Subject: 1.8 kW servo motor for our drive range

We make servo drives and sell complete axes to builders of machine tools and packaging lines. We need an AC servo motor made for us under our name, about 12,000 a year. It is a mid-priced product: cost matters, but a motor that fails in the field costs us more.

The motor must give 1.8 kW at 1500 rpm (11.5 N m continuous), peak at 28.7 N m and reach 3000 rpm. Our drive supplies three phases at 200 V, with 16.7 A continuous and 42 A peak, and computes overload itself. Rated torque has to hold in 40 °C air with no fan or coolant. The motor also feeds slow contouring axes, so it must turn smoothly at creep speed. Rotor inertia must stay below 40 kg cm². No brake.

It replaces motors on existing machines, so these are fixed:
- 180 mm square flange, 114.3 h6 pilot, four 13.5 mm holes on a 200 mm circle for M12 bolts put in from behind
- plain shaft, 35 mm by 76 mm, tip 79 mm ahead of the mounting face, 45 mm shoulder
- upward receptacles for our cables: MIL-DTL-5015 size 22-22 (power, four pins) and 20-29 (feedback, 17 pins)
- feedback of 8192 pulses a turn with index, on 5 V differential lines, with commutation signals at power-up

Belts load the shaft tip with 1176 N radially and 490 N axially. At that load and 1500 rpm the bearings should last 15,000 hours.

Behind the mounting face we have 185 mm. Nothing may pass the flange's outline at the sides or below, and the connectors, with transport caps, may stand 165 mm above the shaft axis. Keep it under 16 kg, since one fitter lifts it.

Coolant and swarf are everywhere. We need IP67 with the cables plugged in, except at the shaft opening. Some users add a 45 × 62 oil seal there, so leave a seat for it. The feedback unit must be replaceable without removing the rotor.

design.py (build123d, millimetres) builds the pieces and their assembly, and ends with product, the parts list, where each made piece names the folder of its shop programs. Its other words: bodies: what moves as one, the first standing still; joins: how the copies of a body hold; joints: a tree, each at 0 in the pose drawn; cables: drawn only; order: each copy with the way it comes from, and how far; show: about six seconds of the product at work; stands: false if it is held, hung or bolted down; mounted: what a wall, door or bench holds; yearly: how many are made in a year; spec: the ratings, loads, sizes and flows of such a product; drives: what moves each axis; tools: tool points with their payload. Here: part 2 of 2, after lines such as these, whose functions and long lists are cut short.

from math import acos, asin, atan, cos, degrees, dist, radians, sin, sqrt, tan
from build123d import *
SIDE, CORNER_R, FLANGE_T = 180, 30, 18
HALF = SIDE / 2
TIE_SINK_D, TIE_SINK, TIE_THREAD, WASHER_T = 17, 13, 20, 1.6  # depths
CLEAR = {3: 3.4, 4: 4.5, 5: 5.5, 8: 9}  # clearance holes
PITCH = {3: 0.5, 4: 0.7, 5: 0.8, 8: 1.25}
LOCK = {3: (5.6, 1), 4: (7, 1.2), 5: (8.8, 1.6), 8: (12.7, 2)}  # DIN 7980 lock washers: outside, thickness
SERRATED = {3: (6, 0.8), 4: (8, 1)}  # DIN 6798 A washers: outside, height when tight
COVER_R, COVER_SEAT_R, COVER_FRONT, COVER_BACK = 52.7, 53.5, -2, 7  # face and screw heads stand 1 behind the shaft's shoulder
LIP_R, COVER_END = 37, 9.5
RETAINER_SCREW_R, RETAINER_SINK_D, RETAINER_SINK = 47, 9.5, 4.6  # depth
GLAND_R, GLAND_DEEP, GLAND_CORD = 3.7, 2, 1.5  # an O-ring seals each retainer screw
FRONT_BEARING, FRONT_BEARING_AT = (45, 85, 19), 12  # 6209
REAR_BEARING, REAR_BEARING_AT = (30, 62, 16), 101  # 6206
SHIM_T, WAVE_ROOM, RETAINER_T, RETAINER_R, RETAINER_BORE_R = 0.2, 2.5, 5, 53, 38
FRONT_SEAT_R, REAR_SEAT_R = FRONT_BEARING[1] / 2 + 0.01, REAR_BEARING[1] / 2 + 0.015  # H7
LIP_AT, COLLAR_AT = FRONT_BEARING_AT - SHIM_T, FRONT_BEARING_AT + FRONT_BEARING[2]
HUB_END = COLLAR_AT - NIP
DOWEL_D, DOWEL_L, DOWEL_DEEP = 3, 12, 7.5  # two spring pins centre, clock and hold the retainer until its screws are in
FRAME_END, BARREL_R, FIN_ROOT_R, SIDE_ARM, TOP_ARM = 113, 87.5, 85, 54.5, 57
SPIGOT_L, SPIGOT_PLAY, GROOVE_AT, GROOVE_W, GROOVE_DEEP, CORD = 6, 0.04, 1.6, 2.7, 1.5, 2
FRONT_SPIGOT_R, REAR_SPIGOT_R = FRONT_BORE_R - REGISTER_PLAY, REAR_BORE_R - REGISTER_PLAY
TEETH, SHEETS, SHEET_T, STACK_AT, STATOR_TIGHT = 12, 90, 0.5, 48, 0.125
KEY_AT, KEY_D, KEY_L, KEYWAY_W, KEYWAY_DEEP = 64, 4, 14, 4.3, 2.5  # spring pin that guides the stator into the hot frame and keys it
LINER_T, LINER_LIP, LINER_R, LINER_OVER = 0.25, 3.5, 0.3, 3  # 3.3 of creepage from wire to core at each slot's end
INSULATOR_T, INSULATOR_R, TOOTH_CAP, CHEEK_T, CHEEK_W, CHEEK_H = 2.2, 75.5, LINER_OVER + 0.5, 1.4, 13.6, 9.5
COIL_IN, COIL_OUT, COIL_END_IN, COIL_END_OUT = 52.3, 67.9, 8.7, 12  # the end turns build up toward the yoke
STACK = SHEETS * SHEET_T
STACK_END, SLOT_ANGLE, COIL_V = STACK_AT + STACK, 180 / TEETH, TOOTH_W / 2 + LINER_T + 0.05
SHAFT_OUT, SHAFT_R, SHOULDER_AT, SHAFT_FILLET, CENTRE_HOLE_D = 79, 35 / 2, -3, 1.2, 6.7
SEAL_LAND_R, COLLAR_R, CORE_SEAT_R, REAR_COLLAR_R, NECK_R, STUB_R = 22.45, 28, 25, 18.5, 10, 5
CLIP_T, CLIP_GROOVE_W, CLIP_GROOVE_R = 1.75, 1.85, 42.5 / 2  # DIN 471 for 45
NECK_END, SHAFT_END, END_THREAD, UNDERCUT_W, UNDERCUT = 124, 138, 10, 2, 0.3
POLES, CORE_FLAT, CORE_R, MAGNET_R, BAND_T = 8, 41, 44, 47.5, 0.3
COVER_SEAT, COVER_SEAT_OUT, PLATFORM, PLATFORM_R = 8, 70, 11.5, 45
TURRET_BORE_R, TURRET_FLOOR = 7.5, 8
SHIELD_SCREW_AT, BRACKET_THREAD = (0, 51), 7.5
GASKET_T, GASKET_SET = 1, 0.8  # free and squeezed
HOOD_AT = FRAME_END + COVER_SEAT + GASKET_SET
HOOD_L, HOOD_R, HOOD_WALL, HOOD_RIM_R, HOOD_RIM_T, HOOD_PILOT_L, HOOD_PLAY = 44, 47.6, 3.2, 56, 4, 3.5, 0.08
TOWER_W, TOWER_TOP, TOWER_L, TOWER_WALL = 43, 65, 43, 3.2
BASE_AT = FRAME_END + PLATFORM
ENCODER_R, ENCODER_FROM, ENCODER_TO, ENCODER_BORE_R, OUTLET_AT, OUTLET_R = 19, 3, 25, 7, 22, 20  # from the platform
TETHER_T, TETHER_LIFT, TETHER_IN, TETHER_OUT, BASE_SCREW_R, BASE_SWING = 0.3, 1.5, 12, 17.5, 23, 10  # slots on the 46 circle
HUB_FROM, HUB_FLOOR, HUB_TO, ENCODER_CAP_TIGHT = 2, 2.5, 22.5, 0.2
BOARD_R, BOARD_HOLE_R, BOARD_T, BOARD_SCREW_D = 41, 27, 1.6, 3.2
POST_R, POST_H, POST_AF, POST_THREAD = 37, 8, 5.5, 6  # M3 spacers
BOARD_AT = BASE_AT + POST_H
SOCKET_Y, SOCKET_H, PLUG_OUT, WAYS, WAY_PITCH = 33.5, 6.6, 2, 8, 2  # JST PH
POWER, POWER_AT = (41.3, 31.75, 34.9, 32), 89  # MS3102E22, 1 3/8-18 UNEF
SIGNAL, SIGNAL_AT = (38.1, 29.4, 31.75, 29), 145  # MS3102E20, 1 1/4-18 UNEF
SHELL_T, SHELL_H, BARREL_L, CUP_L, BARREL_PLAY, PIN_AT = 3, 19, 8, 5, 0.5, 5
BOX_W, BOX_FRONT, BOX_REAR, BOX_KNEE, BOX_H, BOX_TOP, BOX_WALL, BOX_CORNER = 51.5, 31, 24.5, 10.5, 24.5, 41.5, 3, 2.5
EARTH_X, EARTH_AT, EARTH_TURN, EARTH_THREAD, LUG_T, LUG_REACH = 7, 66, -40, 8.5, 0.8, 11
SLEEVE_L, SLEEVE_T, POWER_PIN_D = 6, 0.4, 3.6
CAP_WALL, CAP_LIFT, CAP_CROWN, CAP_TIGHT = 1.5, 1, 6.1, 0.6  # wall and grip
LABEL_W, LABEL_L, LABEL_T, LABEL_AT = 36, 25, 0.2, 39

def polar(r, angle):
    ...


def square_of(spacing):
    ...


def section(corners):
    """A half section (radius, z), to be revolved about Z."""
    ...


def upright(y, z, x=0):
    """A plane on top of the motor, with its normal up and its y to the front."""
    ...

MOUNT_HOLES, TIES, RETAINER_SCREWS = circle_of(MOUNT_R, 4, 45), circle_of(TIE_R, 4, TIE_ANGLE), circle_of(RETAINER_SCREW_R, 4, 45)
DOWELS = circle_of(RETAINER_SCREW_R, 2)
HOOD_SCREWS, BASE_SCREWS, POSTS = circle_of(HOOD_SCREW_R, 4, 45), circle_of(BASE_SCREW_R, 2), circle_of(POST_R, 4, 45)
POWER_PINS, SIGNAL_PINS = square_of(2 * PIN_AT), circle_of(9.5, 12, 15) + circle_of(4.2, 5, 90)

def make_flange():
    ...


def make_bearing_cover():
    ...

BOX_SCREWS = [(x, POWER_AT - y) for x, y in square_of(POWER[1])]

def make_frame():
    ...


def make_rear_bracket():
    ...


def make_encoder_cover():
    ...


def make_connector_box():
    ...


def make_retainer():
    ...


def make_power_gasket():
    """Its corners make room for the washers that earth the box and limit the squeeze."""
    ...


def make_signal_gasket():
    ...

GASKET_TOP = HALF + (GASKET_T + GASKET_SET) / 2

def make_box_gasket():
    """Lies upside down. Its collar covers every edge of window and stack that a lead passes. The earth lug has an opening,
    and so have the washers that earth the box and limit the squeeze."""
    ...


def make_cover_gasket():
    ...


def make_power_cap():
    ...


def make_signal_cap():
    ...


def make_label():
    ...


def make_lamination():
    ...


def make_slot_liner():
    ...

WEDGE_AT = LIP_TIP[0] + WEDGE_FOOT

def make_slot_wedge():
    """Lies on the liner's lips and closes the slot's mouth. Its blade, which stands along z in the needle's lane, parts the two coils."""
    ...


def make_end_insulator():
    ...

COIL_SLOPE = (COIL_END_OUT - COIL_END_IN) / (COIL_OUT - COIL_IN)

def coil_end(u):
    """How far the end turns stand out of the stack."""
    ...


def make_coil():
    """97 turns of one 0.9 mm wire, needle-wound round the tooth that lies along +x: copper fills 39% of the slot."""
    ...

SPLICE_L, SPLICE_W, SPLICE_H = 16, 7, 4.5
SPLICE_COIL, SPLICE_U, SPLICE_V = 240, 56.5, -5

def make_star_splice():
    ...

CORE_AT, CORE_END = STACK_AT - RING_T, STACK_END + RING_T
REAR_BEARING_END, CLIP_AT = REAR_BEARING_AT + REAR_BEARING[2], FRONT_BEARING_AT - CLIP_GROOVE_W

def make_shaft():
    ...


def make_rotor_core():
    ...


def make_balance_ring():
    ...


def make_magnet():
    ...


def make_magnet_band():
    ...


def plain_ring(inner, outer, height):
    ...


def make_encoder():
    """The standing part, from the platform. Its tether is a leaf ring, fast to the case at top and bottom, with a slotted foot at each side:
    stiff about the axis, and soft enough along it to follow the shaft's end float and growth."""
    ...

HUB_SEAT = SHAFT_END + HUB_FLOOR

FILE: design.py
def make_encoder_hub():
    """The turning part, a blind hollow shaft of 10. Until its screw is tight it turns freely on the motor's shaft, by the slot in its end:
    so U, V and W are phased to the magnets at any angle, and the tether's slots trim the rest."""
    r, end, seat = ENCODER_BORE_R - 0.1, SHAFT_END - BASE_AT, HUB_SEAT - BASE_AT
    with BuildPart() as hub:
        revolve(section([(STUB_R + 0.4, HUB_FROM), (r, HUB_FROM), (r, HUB_TO), (4, HUB_TO), (4, seat), (CLEAR[4] / 2, seat), (CLEAR[4] / 2, end), (STUB_R, end),
                         (STUB_R, HUB_FROM + 0.4)]), Axis.Z)
        with Locations((0, 0, HUB_TO)):
            Box(2 * ENCODER_BORE_R, 2, 3, mode=Mode.SUBTRACT)
    return hub.part


def make_encoder_cap():
    """Soft, so that a finger presses it in and the encoder's bearings are spared."""
    r = ENCODER_BORE_R + ENCODER_CAP_TIGHT
    with BuildPart() as cap:
        revolve(section([(0, -2), (r - 0.4, -2), (r, -1.6), (r, 0), (r + 1.5, 0), (r + 1.5, 0.8), (0, 0.8)]), Axis.Z)
    return cap.part


def make_encoder_board():
    with BuildPart() as board:
        with BuildSketch():
            Circle(BOARD_R)
            Circle(BOARD_HOLE_R, mode=Mode.SUBTRACT)
            with Locations(*POSTS):
                Circle(BOARD_SCREW_D / 2, mode=Mode.SUBTRACT)
        extrude(amount=BOARD_T)
    return board.part


# ---------------------------------------------------------------- bought parts


def make_spacer():
    """Hexagonal, with an M3 stud below z = 0 and an M3 hole in its top."""
    with BuildPart() as spacer:
        with BuildSketch():
            RegularPolygon(POST_AF / 2, 6, major_radius=False)
        extrude(amount=POST_H)
        Cylinder(3 / 2, POST_THREAD, align=(Align.CENTER, Align.CENTER, Align.MAX))
        with Locations((0, 0, POST_H)):
            Hole(3 / 2, POST_THREAD + 0.5)
    return spacer.part


PLUG_L, PLUG_W, PLUG_KEY, SOCKET_FLOOR = (WAYS - 1) * WAY_PITCH + 3.8, 3.6, 2.7, 1.75


def make_socket():
    with BuildPart() as socket:
        Box(PLUG_L + 2.15, 5, SOCKET_H, align=(Align.CENTER, Align.CENTER, Align.MIN))
        with Locations((0, 0, SOCKET_FLOOR)):
            Box(PLUG_L, PLUG_W, SOCKET_H, align=(Align.CENTER, Align.CENTER, Align.MIN), mode=Mode.SUBTRACT)
            Box(PLUG_L - 5, 3, SOCKET_H, align=(Align.CENTER, Align.MAX, Align.MIN), mode=Mode.SUBTRACT)
    return socket.part


def make_plug():
    with BuildPart() as plug:
        Box(PLUG_L, PLUG_W + 0.06, SOCKET_H - SOCKET_FLOOR + PLUG_OUT, align=(Align.CENTER, Align.CENTER, Align.MIN))
        Box(PLUG_L - 5.2, PLUG_KEY, SOCKET_H - SOCKET_FLOOR, align=(Align.CENTER, Align.MAX, Align.MIN))  # key
    return plug.part


def receptacle(shell, pins, pin_d):
    """The flange's underside is z = 0."""
    flange, spacing, thread, barrel = shell
    r, top, insert = thread / 2, SHELL_T + SHELL_H, SHELL_T + 4
    with BuildPart() as part:
        with BuildSketch():
            RectangleRounded(flange, flange, 4)
            with Locations(*square_of(spacing)):
                Circle(1.6, mode=Mode.SUBTRACT)
        extrude(amount=SHELL_T)
        revolve(section([(0, -BARREL_L), (barrel / 2, -BARREL_L), (barrel / 2, 1), (r - 1, 1), (r - 1, SHELL_T + 2), (r, SHELL_T + 3), (r, top - 2), (r - 1, top - 1), (r - 1, top),
                         (r - 2.4, top), (r - 2.4, insert), (0, insert)]), Axis.Z)
        with Locations((0, r - 2.9, insert)):
            Box(2, 1.6, top - insert - 2, align=(Align.CENTER, Align.CENTER, Align.MIN))  # key
        with BuildPart(mode=Mode.PRIVATE) as pin:
            revolve(section([(0, -BARREL_L - CUP_L), (0.65 * pin_d, -BARREL_L - CUP_L), (0.65 * pin_d, 0), (pin_d / 2, 0), (pin_d / 2, top - 2, 0.4 * pin_d), (0, top - 2)]), Axis.Z)
        with Locations(*pins):
            add(pin.part)
    return part.part


def ring_lug(d, outside, reach, barrel):
    """The barrel ends at y = -reach."""
    with BuildPart() as lug:
        with BuildSketch():
            Circle(outside / 2)
            Rectangle(0.7 * barrel, reach, align=(Align.CENTER, Align.MAX))
            Circle(d / 2 + 0.15, mode=Mode.SUBTRACT)
        extrude(amount=LUG_T)
        with BuildSketch(Plane.XZ.offset(reach)):
            with Locations((0, barrel / 2 + 0.1)):
                Circle(barrel / 2)
        extrude(amount=outside / 2 + 1 - reach)
    return lug.part


def bearing_rings(bore, outside, width):
    """Inner ring with its raceway, and outer ring with seals and the row of balls."""
    a, b = bore / 2, outside / 2
    inner, outer, ball = a + 0.3 * (b - a), b - 0.3 * (b - a), 0.3 * (b - a)
    with BuildPart() as turning:
        revolve(section([(a, 0, 1), (inner, 0), (inner, width), (a, width, 1)]), Axis.Z)
        with Locations((0, 0, width / 2)):
            Torus((a + b) / 2, ball + 0.04, mode=Mode.SUBTRACT)
    with BuildPart() as standing:
        revolve(section([(inner + 0.1, 0.6), (outer, 0.6), (outer, 0), (b, 0, 1), (b, width, 1), (outer, width), (outer, width - 0.6), (inner + 0.1, width - 0.6)]), Axis.Z)
        with Locations((0, 0, width / 2)):
            Torus((a + b) / 2, ball)
    return turning.part, standing.part


def make_circlip():
    with BuildPart() as clip:
        with BuildSketch():
            with Locations((0, -1)):
                Circle(CLIP_GROOVE_R + 3.7)
            with Locations((-3.8, CLIP_GROOVE_R + 3), (3.8, CLIP_GROOVE_R + 3)):
                Circle(3.3)
                Circle(1.25, mode=Mode.SUBTRACT)
            Circle(CLIP_GROOVE_R, mode=Mode.SUBTRACT)
            Rectangle(2, 2 * CLIP_GROOVE_R, align=(Align.CENTER, Align.MIN), mode=Mode.SUBTRACT)
        extrude(amount=CLIP_T)
    return clip.part


def make_wave_washer():
    """Four waves of 0.6 strip, drawn 0.15 into the bearing and into the bracket."""
    t = 0.6
    rise = (WAVE_ROOM + 0.3 - t) / 2
    edges = [Edge.make_spline([(*polar(r, a), WAVE_ROOM / 2 - t / 2 + rise * cos(radians(4 * a))) for a in range(0, 360, 9)], periodic=True) for r in (26.5, 30.5)]
    with BuildPart() as washer:
        add(Solid.extrude(Face.make_surface_from_curves(*edges), (0, 0, t)))
    return washer.part


def o_ring(groove_r, cord=CORD):
    with BuildPart() as part:
        Torus(groove_r + cord / 2, cord / 2)
    return part.part


def lock_washer(d):
    """DIN 7980, pressed flat."""
    outside, t = LOCK[d]
    with BuildPart() as washer:
        with BuildSketch():
            Circle(outside / 2)
            Circle(d / 2 + 0.05, mode=Mode.SUBTRACT)
            Rectangle(outside, 0.3 * t, align=(Align.MIN, Align.CENTER), mode=Mode.SUBTRACT)
        extrude(amount=t)
    return washer.part


def serrated_washer(d):
    """DIN 6798 A, whose teeth bite through paint."""
    outside, t = SERRATED[d]
    with BuildPart() as washer:
        with BuildSketch():
            Circle(outside / 2)
            Circle(d / 2 + 0.1, mode=Mode.SUBTRACT)
            with PolarLocations(outside / 2, 9):
                Rectangle(0.25 * outside, 0.3, mode=Mode.SUBTRACT)
        extrude(amount=t)
    return washer.part


def cap_screw(d, length):
    """ISO 4762."""
    head, key = {4: (7, 3), 5: (8.5, 4), 8: (13, 6)}[d]
    with BuildPart() as screw:
        revolve(section([(0, -length), (0.4 * d, -length), (d / 2, 0.1 * d - length), (d / 2, 0), (head / 2, 0), (head / 2, d, 0.1 * d), (0, d)]), Axis.Z)
        with BuildSketch(Plane.XY.offset(d)):
            RegularPolygon(key / 2, 6, major_radius=False)
        extrude(amount=-0.55 * d, mode=Mode.SUBTRACT)
    return screw.part


def pan_screw(d, length):
    """ISO 7045."""
    head, high = {3: (5.6, 2.4), 4: (8, 3.1)}[d]
    with BuildPart() as screw:
        revolve(section([(0, -length), (0.38 * d, -length), (d / 2, 0.12 * d - length), (d / 2, 0), (head / 2, 0), (head / 2, high, 0.55 * high), (0, high)]), Axis.Z)
        with BuildSketch(Plane.XY.offset(high)):
            Rectangle(0.5 * head, 0.13 * head)
            Rectangle(0.13 * head, 0.5 * head)
        extrude(amount=-0.6 * high, mode=Mode.SUBTRACT)
    return screw.part


# ---------------------------------------------------------------- places

MOTOR = Location(Plane((0, 0, HALF), x_dir=(-1, 0, 0), z_dir=(0, 1, 0)))
BOX_Y, EARTH_Y = HALF + GASKET_SET, HALF + SERRATED[4][1]
POWER_Y, SIGNAL_Y = BOX_Y + BOX_H + GASKET_SET, TOWER_TOP + GASKET_SET
SQUEEZE = (GASKET_T - GASKET_SET) / 2
SPLICE_PLACE = Rotation(0, 0, SPLICE_COIL) * Location((SPLICE_U, SPLICE_V, STACK_END + coil_end(SPLICE_U)), (0, -degrees(atan(COIL_SLOPE)), 0))


def at(z, x=0, y=0, turn=0):
    return MOTOR * Location((x, y, z), (0, 0, turn))


def facing(z, x=0, y=0):
    """As at(), with the piece's z toward the front."""
    return MOTOR * Location((x, y, z), (0, 180, 0))


def on_top(y, z, x=0, turn=0):
    return MOTOR * Location(upright(y, z, x)) * Rotation(0, 0, turn)


def locked(seat, d):
    """The place of a screw on a lock washer that lies at seat."""
    return seat * Pos(0, 0, LOCK[d][1])


if __name__ == "__main__":
    lamination, liner, wedge, insulator, coil = make_lamination(), make_slot_liner(), make_slot_wedge(), make_end_insulator(), make_coil()
    magnet, balance_ring = make_magnet(), make_balance_ring()
    front_inner, front_outer = bearing_rings(*FRONT_BEARING)
    rear_inner, rear_outer = bearing_rings(*REAR_BEARING)
    tie_screw, retainer_screw, cover_screw = cap_screw(8, 25), cap_screw(5, 35), cap_screw(4, 12)
    box_screw, signal_screw, base_screw, board_screw = pan_screw(3, 35), pan_screw(3, 10), pan_screw(3, 6), pan_screw(3, 8)
    socket, plug, spacer = make_socket(), make_plug(), make_spacer()
    dowel, sleeve = plain_ring(0.9, DOWEL_D / 2 + 0.04, DOWEL_L), plain_ring(0.65 * POWER_PIN_D - 0.02, 0.65 * POWER_PIN_D + SLEEVE_T, SLEEVE_L)
    base_washer, tie_washer, box_washer, screw_seal = plain_ring(1.6, 3.5, 0.5), plain_ring(4.2, 8, WASHER_T), serrated_washer(3), o_ring(5 / 2, GLAND_CORD)
    lock_3, lock_4, lock_5, lock_8 = (lock_washer(d) for d in LOCK)
    tie_seats = [facing(TIE_SINK - WASHER_T, x, y) for x, y in TIES] + [at(FRAME_END + TURRET_FLOOR, x, y) for x, y in TIES]
    retainer_seats, cover_seats = [facing(RETAINER_SINK, x, y) for x, y in RETAINER_SCREWS], [at(HOOD_AT + HOOD_RIM_T, x, y) for x, y in HOOD_SCREWS]
    board_seats, base_seats = [at(BOARD_AT + BOARD_T, x, y) for x, y in POSTS], [at(BASE_AT + TETHER_T + 0.5, x, y) for x, y in BASE_SCREWS]
    socket_seats = [at(BOARD_AT + BOARD_T, 0, SOCKET_Y), at(BOARD_AT + BOARD_T, 0, -SOCKET_Y, 180)]
    signal_seats = [on_top(SIGNAL_Y + SHELL_T, SIGNAL_AT + z, x) for x, z in square_of(SIGNAL[1])]
    earth_seat, hub_seat, shield_seat = on_top(EARTH_Y + LUG_T, EARTH_AT, EARTH_X), at(HUB_SEAT), at(FRAME_END + COVER_SEAT + LUG_T, *SHIELD_SCREW_AT)
    groove, sheets = GROOVE_AT + GROOVE_W / 2, [STACK_AT + k * SHEET_T for k in range(SHEETS)]
    assembly = Compound(children=[
        at(FLANGE_T) * make_frame(),  # Frame-1
        at(0) * make_flange(),  # Flange-1
        at(0) * make_bearing_cover(),  # Bearing cover-1
        at(FRAME_END) * make_rear_bracket(),  # Rear bracket-1
        at(HOOD_AT) * make_encoder_cover(),  # Encoder cover-1
        on_top(BOX_Y, POWER_AT) * make_connector_box(),  # Connector box-1
        on_top(HALF, LABEL_AT) * make_label(),  # Label-1
        *[facing(TIE_SINK, x, y) * tie_washer for x, y in TIES],  # Frame washer
        *[seat * lock_3 for seat in (*base_seats, *board_seats, shield_seat, *signal_seats)],  # Lock washer M3
        *[seat * lock_4 for seat in (earth_seat, hub_seat, *cover_seats)],  # Lock washer M4
        *[seat * lock_5 for seat in retainer_seats],  # Lock washer M5
        *[seat * lock_8 for seat in tie_seats],  # Lock washer M8
        *[locked(seat, 8) * tie_screw for seat in tie_seats],  # Frame screw
        at(FLANGE_T + groove) * o_ring(FRONT_SPIGOT_R - GROOVE_DEEP),  # Front O-ring-1
        at(FRAME_END - groove) * o_ring(REAR_SPIGOT_R - GROOVE_DEEP),  # Rear O-ring-1
        *[at(z) * lamination for z in sheets],  # Lamination
        on_top(HALF - KEY_L, KEY_AT) * plain_ring(1.2, KEY_D / 2 + 0.04, KEY_L),  # Stator pin-1
        *[at(STACK_AT - LINER_OVER, turn=(2 * k + 1) * SLOT_ANGLE) * liner for k in range(TEETH)],  # Slot liner
        facing(STACK_AT) * insulator,  # End insulator-1
        at(STACK_END) * insulator,  # End insulator-2
        *[at(STACK_AT + STACK / 2, turn=2 * k * SLOT_ANGLE) * coil for k in range(TEETH)],  # Coil
        *[at(STACK_AT + STACK / 2, turn=(2 * k + 1) * SLOT_ANGLE) * Location(Plane.YZ.offset(WEDGE_AT)) * wedge for k in range(TEETH)],  # Slot wedge
        MOTOR * SPLICE_PLACE * make_star_splice(),  # Star splice-1
        at(0) * make_shaft(),  # Shaft-1
        at(STACK_AT) * make_rotor_core(),  # Rotor core-1
        at(CORE_AT) * balance_ring,  # Balance ring-1
        at(STACK_END) * balance_ring,  # Balance ring-2
        *[at(STACK_AT, turn=360 * k / POLES) * magnet for k in range(POLES)],  # Magnet
        at(STACK_AT) * make_magnet_band(),  # Magnet band-1
        at(FRONT_BEARING_AT) * front_inner,  # Front bearing inner ring-1
        at(FRONT_BEARING_AT) * front_outer,  # Front bearing outer ring-1
        at(REAR_BEARING_AT) * rear_inner,  # Rear bearing inner ring-1
        at(REAR_BEARING_AT) * rear_outer,  # Rear bearing outer ring-1
        at(FRONT_BEARING_AT - CLIP_T) * make_circlip(),  # Circlip-1
        at(LIP_AT) * plain_ring(LIP_R + 0.5, FRONT_SEAT_R - 0.5, SHIM_T),  # Shim-1
        at(COLLAR_AT) * make_retainer(),  # Retainer-1
        *[at(HUB_END - DOWEL_DEEP, x, y) * dowel for x, y in DOWELS],  # Retainer pin
        *[at(COVER_BACK + GLAND_DEEP / 2, x, y) * screw_seal for x, y in RETAINER_SCREWS],  # Screw O-ring
        *[locked(seat, 5) * retainer_screw for seat in retainer_seats],  # Retainer screw
        at(REAR_BEARING_END) * make_wave_washer(),  # Wave washer-1
        on_top(HALF, EARTH_AT, EARTH_X) * serrated_washer(4),  # Earth washer-1
        on_top(EARTH_Y, EARTH_AT, EARTH_X, EARTH_TURN) * ring_lug(4, 8, LUG_REACH, 4.6),  # Earth lug-1
        locked(earth_seat, 4) * pan_screw(4, 10),  # Earth screw-1
        on_top(GASKET_TOP, POWER_AT) * Rotation(0, 180, 0) * make_box_gasket(),  # Box gasket-1
        *[on_top(y, z, x) * box_washer for y in (HALF, BOX_Y + BOX_H, POWER_Y + SHELL_T) for x, z in BOX_SCREWS],  # Box washer
        on_top(BOX_Y + BOX_H - SQUEEZE, POWER_AT) * make_power_gasket(),  # Power gasket-1
        on_top(POWER_Y, POWER_AT) * receptacle(POWER, POWER_PINS, POWER_PIN_D),  # Power receptacle-1
        *[on_top(POWER_Y - BARREL_L - SLEEVE_L, POWER_AT - y, x) * sleeve for x, y in POWER_PINS],  # Cup sleeve
        *[on_top(POWER_Y + SHELL_T + SERRATED[3][1], z, x) * box_screw for x, z in BOX_SCREWS],  # Box screw
        on_top(POWER_Y + SHELL_T + CAP_LIFT, POWER_AT) * make_power_cap(),  # Power cap-1
        at(BASE_AT) * make_encoder(),  # Encoder-1
        at(BASE_AT) * make_encoder_hub(),  # Encoder hub-1
        at(BASE_AT + ENCODER_TO) * make_encoder_cap(),  # Encoder cap-1
        *[at(BASE_AT + TETHER_T, x, y) * base_washer for x, y in BASE_SCREWS],  # Base washer
        *[locked(seat, 3) * base_screw for seat in base_seats],  # Base screw
        locked(hub_seat, 4) * cap_screw(4, 10),  # Hub screw-1
        *[at(BASE_AT, x, y) * spacer for x, y in POSTS],  # Board spacer
        at(BOARD_AT) * make_encoder_board(),  # Encoder board-1
        *[seat * socket for seat in socket_seats],  # Encoder socket
        *[seat * Pos(0, 0, SOCKET_FLOOR) * plug for seat in socket_seats],  # Encoder plug
        *[locked(seat, 3) * board_screw for seat in board_seats],  # Board screw
        at(FRAME_END + COVER_SEAT, *SHIELD_SCREW_AT, 90) * ring_lug(3, 5.6, 7.5, 2.4),  # Shield lug-1
        locked(shield_seat, 3) * pan_screw(3, 8),  # Shield screw-1
        at(FRAME_END + COVER_SEAT - SQUEEZE) * make_cover_gasket(),  # Cover gasket-1
        *[locked(seat, 4) * cover_screw for seat in cover_seats],  # Cover screw
        on_top(TOWER_TOP - SQUEEZE, SIGNAL_AT) * make_signal_gasket(),  # Signal gasket-1
        on_top(SIGNAL_Y, SIGNAL_AT) * receptacle(SIGNAL, SIGNAL_PINS, 1.6),  # Signal receptacle-1
        *[locked(seat, 3) * signal_screw for seat in signal_seats],  # Receptacle screw
        on_top(SIGNAL_Y + SHELL_T + CAP_LIFT, SIGNAL_AT) * make_signal_cap(),  # Signal cap-1
    ])

# ---------------------------------------------------------------- wiring


def cable(d, finish, *stations):
    """Through stations (point, direction) in the motor's own frame."""
    world = lambda x, y, z: [round(-x, 2), round(z, 2), round(y, 2)]
    return {"d": d, "finish": finish, "through": [["housing", world(x, y + HALF, z), world(*way)] for (x, y, z), way in stations]}


def round_the_back(r, angle, z, rise=0, way=1, inward=0):
    """A station on a circle behind the stator, heading anticlockwise (way = 1) or clockwise."""
    return (*polar(r, angle), z), (*polar(1, angle + way * (90 + inward)), rise)


def bow(x, centre, r, start, end, shift=0):
    """Stations on an arc about centre (y, z), between two angles from y toward z; x grows by shift along it."""
    way, rise = 1 if end > start else -1, shift / radians(abs(end - start)) / r
    return [((x + shift * (a - start) / (end - start), centre[0] + polar(r, a)[0], centre[1] + polar(r, a)[1]), (rise, *polar(1, a + 90 * way)))
            for a in range(start, end + way, 30 * way)]


LINK_D, STAR_D, LEAD_D, WIRE_D = 2.8, 2, 2.9, 1
LANES, STAR_LANE = {270: 60.4, 300: 63.4, 240: 57.4}, 54.6  # first coil of U, V and W, and the radius of its links
LEAD_LANE, LANDING_R, LANDING_AT = 74.2, COIL_OUT + LEAD_D / 2, STACK_END + CHEEK_H + 1.6
LOOP_R, LOOP_Y, LOOP_X, LOOP_PITCH = 9.2, 90.2, 6, 3
POWER_CUPS, SIGNAL_CUPS = POWER_Y - BARREL_L - CUP_L, SIGNAL_Y - BARREL_L - CUP_L
DOWN, UP, REARWARD, FORWARD = (0, -1, 0), (0, 1, 0), (0, 0, 1), (0, 0, -1)


def coil_links():
    """Three links join the four coils of each phase. A ring of eleven joins their other ends, and closes in the star splice."""
    on_coil = lambda d, r, angle, lift=0.0, rise=0.0: round_the_back(r, angle, STACK_END + coil_end(r) + d / 2 + lift, rise)
    links = [cable(LINK_D, "white plastic", on_coil(LINK_D, r, start + 6, -0.3, 0.1), *[on_coil(LINK_D, r, start + a, 0.3) for a in (20, 45, 70)],
                   on_coil(LINK_D, r, start + 84, -0.3, -0.1)) for first, r in LANES.items() for start in range(first, first + 270, 90)]
    star = [cable(STAR_D, "white plastic", on_coil(STAR_D, STAR_LANE, start + 4, -0.2, 0.1), on_coil(STAR_D, STAR_LANE, start + 15, 0.3), on_coil(STAR_D, STAR_LANE, start + 26, -0.2, -0.1))
            for start in range(SPLICE_COIL, SPLICE_COIL + 330, 30)]
    mouth = SPLICE_PLACE * Pos(0, -SPLICE_L / 2, SPLICE_H / 2)
    return [*links, *star, cable(STAR_D, "white plastic", on_coil(STAR_D, STAR_LANE, SPLICE_COIL - 28, -0.2, 0.1), (tuple(mouth.position), (*polar(1, SPLICE_COIL + 90), 0)))]


def power_leads():
    """Each lead makes one loop in the window, so the receptacle lifts 50 for soldering with the motor shut; the earth lead has most to spare.
    Inside the frame the phase leads are laced to the insulator's cheek and varnished with it."""
    cup = lambda x, z: ((x * PIN_AT, POWER_CUPS, POWER_AT + z * PIN_AT), DOWN)
    ahead, behind = (LOOP_Y, POWER_AT + PIN_AT - LOOP_R), (LOOP_Y, POWER_AT - PIN_AT + LOOP_R)

    def to_coil(z, way, turn):
        """Under the grommet's lip, round outside the cheek, and over it to a coil."""
        return [round_the_back(LEAD_LANE - 0.9, 90 + 8 * way, z, 0, way), *[round_the_back(LEAD_LANE, 90 + a * way, z, 0, way) for a in range(16, turn - 43, 14)],
                round_the_back(LEAD_LANE, 90 + (turn - 17) * way, LANDING_AT, 0, way), round_the_back(LANDING_R, 90 + turn * way, LANDING_AT, 0, way, 5)]

    def rear_cup(side, z, bend):
        """Loops forward beside the grommet's wall, then crosses under the others."""
        return [cup(side, 1), *bow(side * LOOP_X, ahead, LOOP_R, 90, 450, side * LOOP_PITCH), bend, ((side * 2, 75.4, z), (-side, -0.45, 0))]

    u = [*rear_cup(1, 99.9, ((8.3, 81.8, 97.4), (-0.4, -1, 0.75))), *to_coil(99.9, 1, 90)]
    v = [*rear_cup(-1, 96.8, ((-8.1, 82, 95.8), (0.35, -1, 0.35))), *to_coil(96.8, -1, 60)]
    w = [cup(1, -1), *bow(LOOP_X - 2.2, behind, LOOP_R, 270, -180, -1.25 * LOOP_PITCH), ((-1.5, 78.6, 100.2), (-0.6, -0.7, 1)), ((-5.4, 75.2, 103.2), (-1, -0.7, 0.3)),
         *to_coil(103, 1, 60)[1:]]
    across, along = polar(1, EARTH_TURN - 90)
    earth = [cup(-1, -1), *bow(2.2 - LOOP_X, behind, LOOP_R, 270, 0, 1.8), ((-1.5, 98.2, 85.3), (-0.05, -0.4, -1)), ((-2.2, 95.8, 80.4), (-0.05, -0.5, -1)),
             ((EARTH_X + LUG_REACH * across, EARTH_Y + 2.4, EARTH_AT - LUG_REACH * along), (-across, -0.2, along))]
    return [cable(LEAD_D, colour + " plastic", *stations) for colour, stations in (("red", u), ("white", v), ("black", w), ("green", earth))]


def encoder_wires():
    """A hairpin behind the shut encoder gives 100 mm, so that the cover comes off far enough to pull the plug. The encoder's own wires bow over to the lower plug."""
    plug_top, bend, low = BOARD_AT + BOARD_T + SOCKET_H + PLUG_OUT, 3.3, -14
    near, outlet = BASE_AT + ENCODER_TO + 2.5, BASE_AT + OUTLET_AT

    def hairpin(x, pin):
        return [*bow(x, (low, near + bend), bend, 270, 90), ((x, SOCKET_Y - bend, near + 2 * bend), UP), ((pin[0], SIGNAL_CUPS, SIGNAL_AT - pin[1]), UP)]

    ways, cups = [(k - (WAYS - 1) / 2) * WAY_PITCH for k in range(WAYS)], [SIGNAL_PINS[k] for k in (5, 6, 7, 8, 9, 10, 11, 0)]
    colours = [colour + " plastic" for colour in ("red", "black", "blue", "white", "yellow", "grey", "brown", "orange")]
    wires = [cable(WIRE_D, colour, ((x, SOCKET_Y, plug_top), REARWARD), *bow(x, (SOCKET_Y - bend, near - bend), bend, 0, 90), *hairpin(x, pin))
             for x, pin, colour in zip(ways, cups, colours)]
    side, lug = ways[-1] + 2 * WAY_PITCH, FRAME_END + COVER_SEAT + 1.3
    wires.append(cable(WIRE_D, "green plastic", ((7.5, SHIELD_SCREW_AT[1], lug), (1, 0, 0)), ((13, SHIELD_SCREW_AT[1] - 1, lug + 5.5), (0, -0.2, 1)),
                       ((13.5, 42, 146), (0, -1, 1)), ((side + 1, SOCKET_Y - 2 * bend, near), DOWN), *hairpin(side, SIGNAL_PINS[1])))
    arch = (SOCKET_Y - OUTLET_R - bend) / 2
    return wires + [cable(WIRE_D, colour, *bow(-x, (-OUTLET_R, outlet + bend), bend, 270, 180), *bow(-x, (arch - SOCKET_Y, outlet + bend + 2), arch, 0, 180),
                          ((-x, -SOCKET_Y, plug_top), FORWARD)) for x, colour in zip(ways, colours)]


# ---------------------------------------------------------------- product


def copies(name, count, first=1):
    return [f"{name}-{k}" for k in range(first, first + count)]


def made(name, material, finish, **more):
    return {name: {"folder": name.lower().replace(" ", "_"), "material": material, "finish": finish, **more}}


def bought(name, what, material, finish, **more):
    return {name: {"bought": what, "material": material, "finish": finish, **more}}


def put(names, way=None, travel=0, **more):
    return {"put": names if isinstance(names, list) else [names], **({"from": way, "travel": travel} if way else {}), **more}


FRONT, REAR, ABOVE, BELOW = [0, -1, 0], [0, 1, 0], [0, 0, 1], [0, 0, -1]
SHEET_COPIES, COILS, LINERS, WEDGES, MAGNETS = copies("Lamination", SHEETS), copies("Coil", TEETH), copies("Slot liner", TEETH), copies("Slot wedge", TEETH), copies("Magnet", POLES)
FRONT_RINGS, REAR_RINGS = [[f"{end} bearing {ring_name} ring-1" for ring_name in ("inner", "outer")] for end in ("Front", "Rear")]
LOCK_3, LOCK_4, LOCK_5, LOCK_8 = (f"Lock washer M{d}" for d in LOCK)
PLUG_SET, ENCODER_UNIT = "JST PH 8-way", "optical encoder 38 x 22 with own bearings, blind hollow shaft 10 and spring tether, 5 V 70 mA, 8192 pulses, index and U V W for 8 poles"

product = {
    "name": "AC servo motor, 1.8 kW, 180 mm flange",
    "yearly": 12000,
    "pieces": {
        **made("Frame", "aluminium 6063-T6", "black paint"),
        **made("Flange", "aluminium A380", "aluminium", inside="black paint"),  # black where cast and bright where machined
        **made("Bearing cover", "aluminium A380", "cast aluminium"),
        **made("Rear bracket", "aluminium A380", "black paint"),
        **made("Encoder cover", "aluminium A380", "black paint"),
        **made("Connector box", "aluminium A380", "black paint"),
        **made("Shaft", "steel C45", "steel"),
        **made("Rotor core", "steel C45", "steel"),
        **made("Balance ring", "stainless steel 304", "steel"),
        **made("Retainer", "mild steel S235", "zinc steel"),
        **made("Lamination", "electrical steel M400-50A", "steel"),
        **made("End insulator", "PBT-GF30 V0", "#d8cf7a plastic"),
        **made("Slot wedge", "PBT-GF30 V0", "#d8cf7a plastic"),
        **made("Encoder board", "FR4", "green"),
        **made("Box gasket", "rubber NBR", "black rubber"),
        **made("Power gasket", "rubber NBR", "black rubber"),
        **made("Cover gasket", "rubber NBR", "black rubber"),
        **made("Signal gasket", "rubber NBR", "black rubber"),
        **made("Power cap", "TPE", "black plastic"),
        **made("Signal cap", "TPE", "black plastic"),
        **made("Label", "PET", "white plastic"),
        **bought("Coil", "enamelled copper winding wire 0.9 mm class F, 97 turns", "copper", "copper", grams=88),
        **bought("Slot liner", "creased aramid slot paper 0.25, class F", "aramid paper", "#efe6cf plastic", grams=0.7),
        **bought("Star splice", "insulated crimp splice 1.5 to 2.5 mm2", "copper", "white plastic", grams=1),
        **bought("Magnet", "NdFeB loaf magnet N38SH 25 x 6.5 x 45, crown R36", "NdFeB", "nickel", grams=49),
        **bought("Magnet band", "glass fibre banding tape 0.3 with epoxy", "glass fibre", "#c9c39a plastic", grams=7),
        **bought("Front bearing inner ring", "ball bearing 6209-2RS 45 x 85 x 19", "bearing steel 100Cr6", "steel", grams=125),
        **bought("Front bearing outer ring", "ball bearing 6209-2RS 45 x 85 x 19", "bearing steel 100Cr6", "steel", grams=295),
        **bought("Rear bearing inner ring", "ball bearing 6206-2RS 30 x 62 x 16", "bearing steel 100Cr6", "steel", grams=58),
        **bought("Rear bearing outer ring", "ball bearing 6206-2RS 30 x 62 x 16", "bearing steel 100Cr6", "steel", grams=142),
        **bought("Circlip", "circlip DIN 471 45 x 1.75", "spring steel", "blackened steel", flexible=True),
        **bought("Shim", "bearing shim ring 75 x 84 x 0.2", "spring steel", "steel"),
        **bought("Wave washer", "wave spring washer 53 x 61 x 0.6, free height 3.8, 150 N at 2.5", "spring steel", "blackened steel", flexible=True),
        **bought("Front O-ring", "O-ring 153 x 2 NBR", "rubber NBR", "black rubber"),
        **bought("Rear O-ring", "O-ring 150 x 2 NBR", "rubber NBR", "black rubber"),
        **bought("Power receptacle", "sealed receptacle MS3102E22-22P, 4 pins, 46 A 500 V", "aluminium", "#1c1d1a paint", grams=55),
        **bought("Signal receptacle", "sealed receptacle MS3102E20-29P, 17 pins, 13 A", "aluminium", "#1c1d1a paint", grams=42),
        **bought("Earth lug", "ring terminal M4 for 3.5 mm2", "copper", "tin"),
        **bought("Shield lug", "ring terminal M3 for 0.3 mm2", "copper", "tin"),
        **bought("Cup sleeve", "heat-shrink sleeve 6.4 x 6, 600 V 150 C", "PVDF", "black plastic"),
        **bought("Encoder", ENCODER_UNIT, "aluminium", "aluminium", grams=60),
        **bought("Encoder hub", ENCODER_UNIT, "stainless steel 303", "steel", grams=15),
        **bought("Encoder cap", "rubber blanking plug for a 14 mm hole", "rubber NBR", "black rubber"),
        **bought("Board spacer", "hexagon spacer M3 x 8, male and female", "brass C360", "nickel",
                 threads=[{"male": male, "d": 3, "pitch": PITCH[3], "from": [0, 0, z], "to": [0, 0, z - POST_THREAD]} for male, z in ((True, 0), (False, POST_H))]),
        **bought("Encoder socket", PLUG_SET + " socket B8B-PH-SM4-TB", "PA6", "white plastic"),
        **bought("Encoder plug", PLUG_SET + " plug PHR-8", "PA6", "white plastic"),
        "Frame screw": {"bought": "ISO4762 M8x25", "finish": "blackened steel"},
        "Frame washer": {"bought": "ISO7089 M8", "finish": "blackened steel"},
        **bought(LOCK_3, "lock washer DIN 7980 M3, pressed flat", "spring steel", "zinc steel"),
        **bought(LOCK_4, "lock washer DIN 7980 M4, pressed flat", "spring steel", "blackened steel"),
        **bought(LOCK_5, "lock washer DIN 7980 M5, pressed flat", "spring steel", "blackened steel"),
        **bought(LOCK_8, "lock washer DIN 7980 M8, pressed flat", "spring steel", "blackened steel"),
        **bought("Box washer", "serrated lock washer DIN 6798 A M3", "spring steel", "zinc steel"),
        **bought("Earth washer", "serrated lock washer DIN 6798 A M4", "spring steel", "zinc steel"),
        **bought("Stator pin", "spring pin ISO 8752 4 x 14", "spring steel", "blackened steel"),
        "Screw O-ring": {"bought": "ORING 5x1.5"},
        **bought("Retainer pin", "spring pin ISO 8752 3 x 12", "spring steel", "blackened steel"),

        "Retainer screw": {"bought": "ISO4762 M5x35", "finish": "blackened steel"},
        "Cover screw": {"bought": "ISO4762 M4x12", "finish": "blackened steel"},
        "Hub screw": {"bought": "ISO4762 M4x10"},
        "Box screw": {"bought": "ISO7045 M3x35"},
        "Receptacle screw": {"bought": "ISO7045 M3x10"},
        "Base screw": {"bought": "ISO7045 M3x6"},
        "Base washer": {"bought": "ISO7089 M3"},
        "Shield screw": {"bought": "ISO7045 M3x8"},
        "Earth screw": {"bought": "ISO7045 M4x10"},
        "Board screw": {"bought": "ISO7045 M3x8"},
    },
    "bodies": {
        "housing": ["Frame-1"],
        "rotor": ["Shaft-1", "Rotor core-1", *copies("Balance ring", 2), *MAGNETS, "Magnet band-1", FRONT_RINGS[0], REAR_RINGS[0], "Circlip-1",
                  "Encoder hub-1", f"{LOCK_4}-2", "Hub screw-1"],
    },
    "joins": [
        *[[a, b, "weld"] for a, b in zip(SHEET_COPIES, SHEET_COPIES[1:])],
        *[[sheet, "Frame-1", "press"] for sheet in SHEET_COPIES],  # shrunk into the heated frame
        ["Stator pin-1", "Frame-1", "press"],
        # The varnish bonds coils, liners, wedges and insulators, and the splice is laced on as well
        *[[a, b, "glue"] for a, b in (*zip(LINERS, COILS), *zip(WEDGES, LINERS))],
        *[[a, b, "glue"] for a in COILS for b in copies("End insulator", 2)],
        ["Star splice-1", "Coil-9", "glue"],
        *[[name, "Shaft-1", "press"] for name in ("Rotor core-1", *copies("Balance ring", 2), FRONT_RINGS[0], REAR_RINGS[0])],  # core and bearings go on warm
        *[[name, "Rotor core-1", "glue"] for name in (*MAGNETS, *copies("Balance ring", 2))],
        *[["Magnet band-1", name, "glue"] for name in MAGNETS],
        *[[pin, name, "press"] for pin in copies("Retainer pin", 2) for name in ("Flange-1", "Retainer-1")],
        *[[name, "Power receptacle-1", "press"] for name in copies("Cup sleeve", 4)],  # shrunk on
        ["Encoder cap-1", "Encoder-1", "press"],
        *[[name, "Encoder board-1", "solder"] for name in copies("Encoder socket", 2)],
        *[[a, b, "press"] for a, b in zip(copies("Encoder plug", 2), copies("Encoder socket", 2))],  # held by its contacts and a friction lock
        ["Label-1", "Frame-1", "glue"],
        ["Power cap-1", "Power receptacle-1", "press"],
        ["Signal cap-1", "Signal receptacle-1", "press"],
    ],
    "joints": [{"name": "shaft", "type": "hinge", "on": "housing", "moves": "rotor", "at": [0, 0, HALF], "axis": FRONT}],
    "drives": [{"joint": "shaft", "by": ["Coil-1", "Magnet-1"], "rated": 11.5, "peak": 28.7, "speed": 3000 * 6, "brake": False}],
    "tools": [{"on": "Shaft-1", "at": [0, -SHAFT_OUT, HALF], "payload_kg": 120}],
    # Motor rail: three phases of 200 V from the drive in its cabinet, 16.7 A rated and 42 A peak, on pins A to C of the power receptacle (46 A each).
    #   A 3.5 mm2 lead reaches one coil of each of U, V and W. 2.5 mm2 links join the four coils of a phase in parallel,
    #   and a ring of 1 mm2 links joins the other ends of all twelve to the star splice: 0.74 N m an ampere when hot, 0.10 ohm a phase.
    #   Pin D earths the frame on a screw of its own. Serrated washers under the box, on it and under the screw heads bite through the paint,
    #   so box and power receptacle are clamped to the frame metal to metal; the frame screws bond the end castings.
    #   Fuses and overload protection are in the cabinet and the drive.
    # Encoder rail: 5 V, 0.15 A from the drive, through the signal receptacle and the plug to the board, which feeds the encoder
    #   and takes its A, B, Z, U, V and W through the second plug.
    #   Three RS-422 pairs return A, B and Z (U, V and W just after power-up); the ninth wire grounds the shield on the rear bracket.
    # The motor has no brake, fan or stop button: the machine's stop button opens the contactor ahead of the drive.
    "cables": [*power_leads(), *coil_links(), *encoder_wires()],
    "order": [
        put("Frame-1"), put("Stator pin-1", ABOVE, 20),
        {"group": "stator", "steps": [
            put(SHEET_COPIES[0]), *[put(sheet, REAR, 10) for sheet in SHEET_COPIES[1:]],
            put(LINERS, REAR, 55), put("End insulator-1", FRONT, 20), put("End insulator-2", REAR, 20),
            put(COILS, in_place="wound"), put(WEDGES, REAR, 70), put("Star splice-1", REAR, 15)]},
        # The frame's joint faces and registers are finished on a collet in the stator's bore, with the winding masked, before the next step
        put("@stator", FRONT, 100),
        put("Box gasket-1", ABOVE, 25), put("Earth washer-1", ABOVE, 15), put("Earth lug-1", ABOVE, 15), put(f"{LOCK_4}-1", ABOVE, 15), put("Earth screw-1", ABOVE, 20),
        put(copies("Box washer", 4), ABOVE, 10), put("Connector box-1", ABOVE, 20), put("Power gasket-1", ABOVE, 10), put(copies("Box washer", 4, 5), ABOVE, 10),
        # The leads stand 38 out of the box while they are soldered and sleeved, and fall into their loops as the receptacle comes down
        {"group": "receptacle", "steps": [put("Power receptacle-1"), put(copies("Cup sleeve", 4), BELOW, 15)]},
        put("@receptacle", ABOVE, 50), put(copies("Box washer", 4, 9), ABOVE, 25), put(copies("Box screw", 4), ABOVE, 60),
        {"group": "bracket", "steps": [put("Rear bracket-1"), put("Rear O-ring-1", FRONT, 20), put("Wave washer-1", FRONT, 30)]},
        put("@bracket", REAR, 30), put(copies(LOCK_8, 4, 5), REAR, 35), put(copies("Frame screw", 4, 5), REAR, 35),
        {"group": "rotor", "steps": [
            put("Shaft-1"), put("Balance ring-1", REAR, 105), put("Rotor core-1", REAR, 100), put("Balance ring-2", REAR, 55),
            *[put(name, [-polar(1, 360 * k / POLES)[0], 0, polar(1, 360 * k / POLES)[1]], 20) for k, name in enumerate(MAGNETS)],
            put("Magnet band-1", in_place="wound"), put(REAR_RINGS, REAR, 45),
            # Bearing and retainer go into the flange on the bench; a sleeve on the inner ring then presses all three on to the shaft
            {"group": "flange", "steps": [
                put("Flange-1"), put("Front O-ring-1", REAR, 25), put("Shim-1", REAR, 30), put(copies("Retainer pin", 2), REAR, 15), put(FRONT_RINGS, REAR, 30),
                put("Retainer-1", REAR, 15), put(copies("Screw O-ring", 4), FRONT, 20)]},
            put("@flange", FRONT, 125), put("Circlip-1", FRONT, 100), put("Bearing cover-1", FRONT, 100), put(copies(LOCK_5, 4), FRONT, 20), put(copies("Retainer screw", 4), FRONT, 50)]},
        put("@rotor", FRONT, 135),
        *[put(copies(name, 4), FRONT, 45) for name in ("Frame washer", LOCK_8, "Frame screw")],
        # Direct current in the winding holds the rotor while the encoder's hub is turned to the edge of U and clamped
        put(["Encoder-1", "Encoder hub-1"], REAR, 25), put(copies("Base washer", 2), REAR, 30), put(copies(LOCK_3, 2), REAR, 30), put(copies("Base screw", 2), REAR, 35),
        put(f"{LOCK_4}-2", REAR, 15), put("Hub screw-1", REAR, 25), put("Encoder cap-1", REAR, 10), put(copies("Board spacer", 4), REAR, 30),
        {"group": "board", "steps": [put("Encoder board-1"), put(copies("Encoder socket", 2), REAR, 10)]},
        put("@board", REAR, 25), put(copies(LOCK_3, 4, 3), REAR, 20), put(copies("Board screw", 4), REAR, 25),
        # The signal wires are soldered on the bench, and their plug and lug pass through the cover's hole ahead of the receptacle
        {"group": "cover", "steps": [
            put("Encoder cover-1"), put("Signal gasket-1", ABOVE, 10), put("Signal receptacle-1", ABOVE, 25), put(copies(LOCK_3, 4, 8), ABOVE, 25),
            put(copies("Receptacle screw", 4), ABOVE, 35)]},
        put("Cover gasket-1", REAR, 40), put(copies("Encoder plug", 2), REAR, 15), put("Shield lug-1", REAR, 15), put(f"{LOCK_3}-7", REAR, 15), put("Shield screw-1", REAR, 20),
        put("@cover", REAR, 45), put(copies(LOCK_4, 4, 3), REAR, 45), put(copies("Cover screw", 4), REAR, 55),
        put("Label-1", ABOVE, 10), put(["Power cap-1", "Signal cap-1"], ABOVE, 30),
    ],
    "show": [{"move": {"shaft": 90}, "seconds": 0.8}, {"move": {"shaft": -90}, "seconds": 1}, {"move": {"shaft": 1440}, "seconds": 3, "steady": True},
             {"move": {"shaft": 1080}, "seconds": 1.2}],
    "stands": False,
    "mounted": ["Flange-1"],  # by four M12 bolts of the machine
    "spec": {
        "size": [SIDE, 245, None], "grams": 14000, "volts": 200, "watts": 1800,
        "ip": 67,  # but for the shaft's opening, which only the bearing's own seals close
        "mates": [["Flange-1", "PCD 200"]],
        "loads": [{"on": "Shaft-1", "newtons": 1176, "way": [0, 0, -1], "at": [0, -SHAFT_OUT, HALF]}, {"on": "Shaft-1", "newtons": 490, "way": REAR, "at": [0, -SHAFT_OUT, HALF]},
                  {"joint": "shaft", "newton_metres": 28.7}],
    },
}
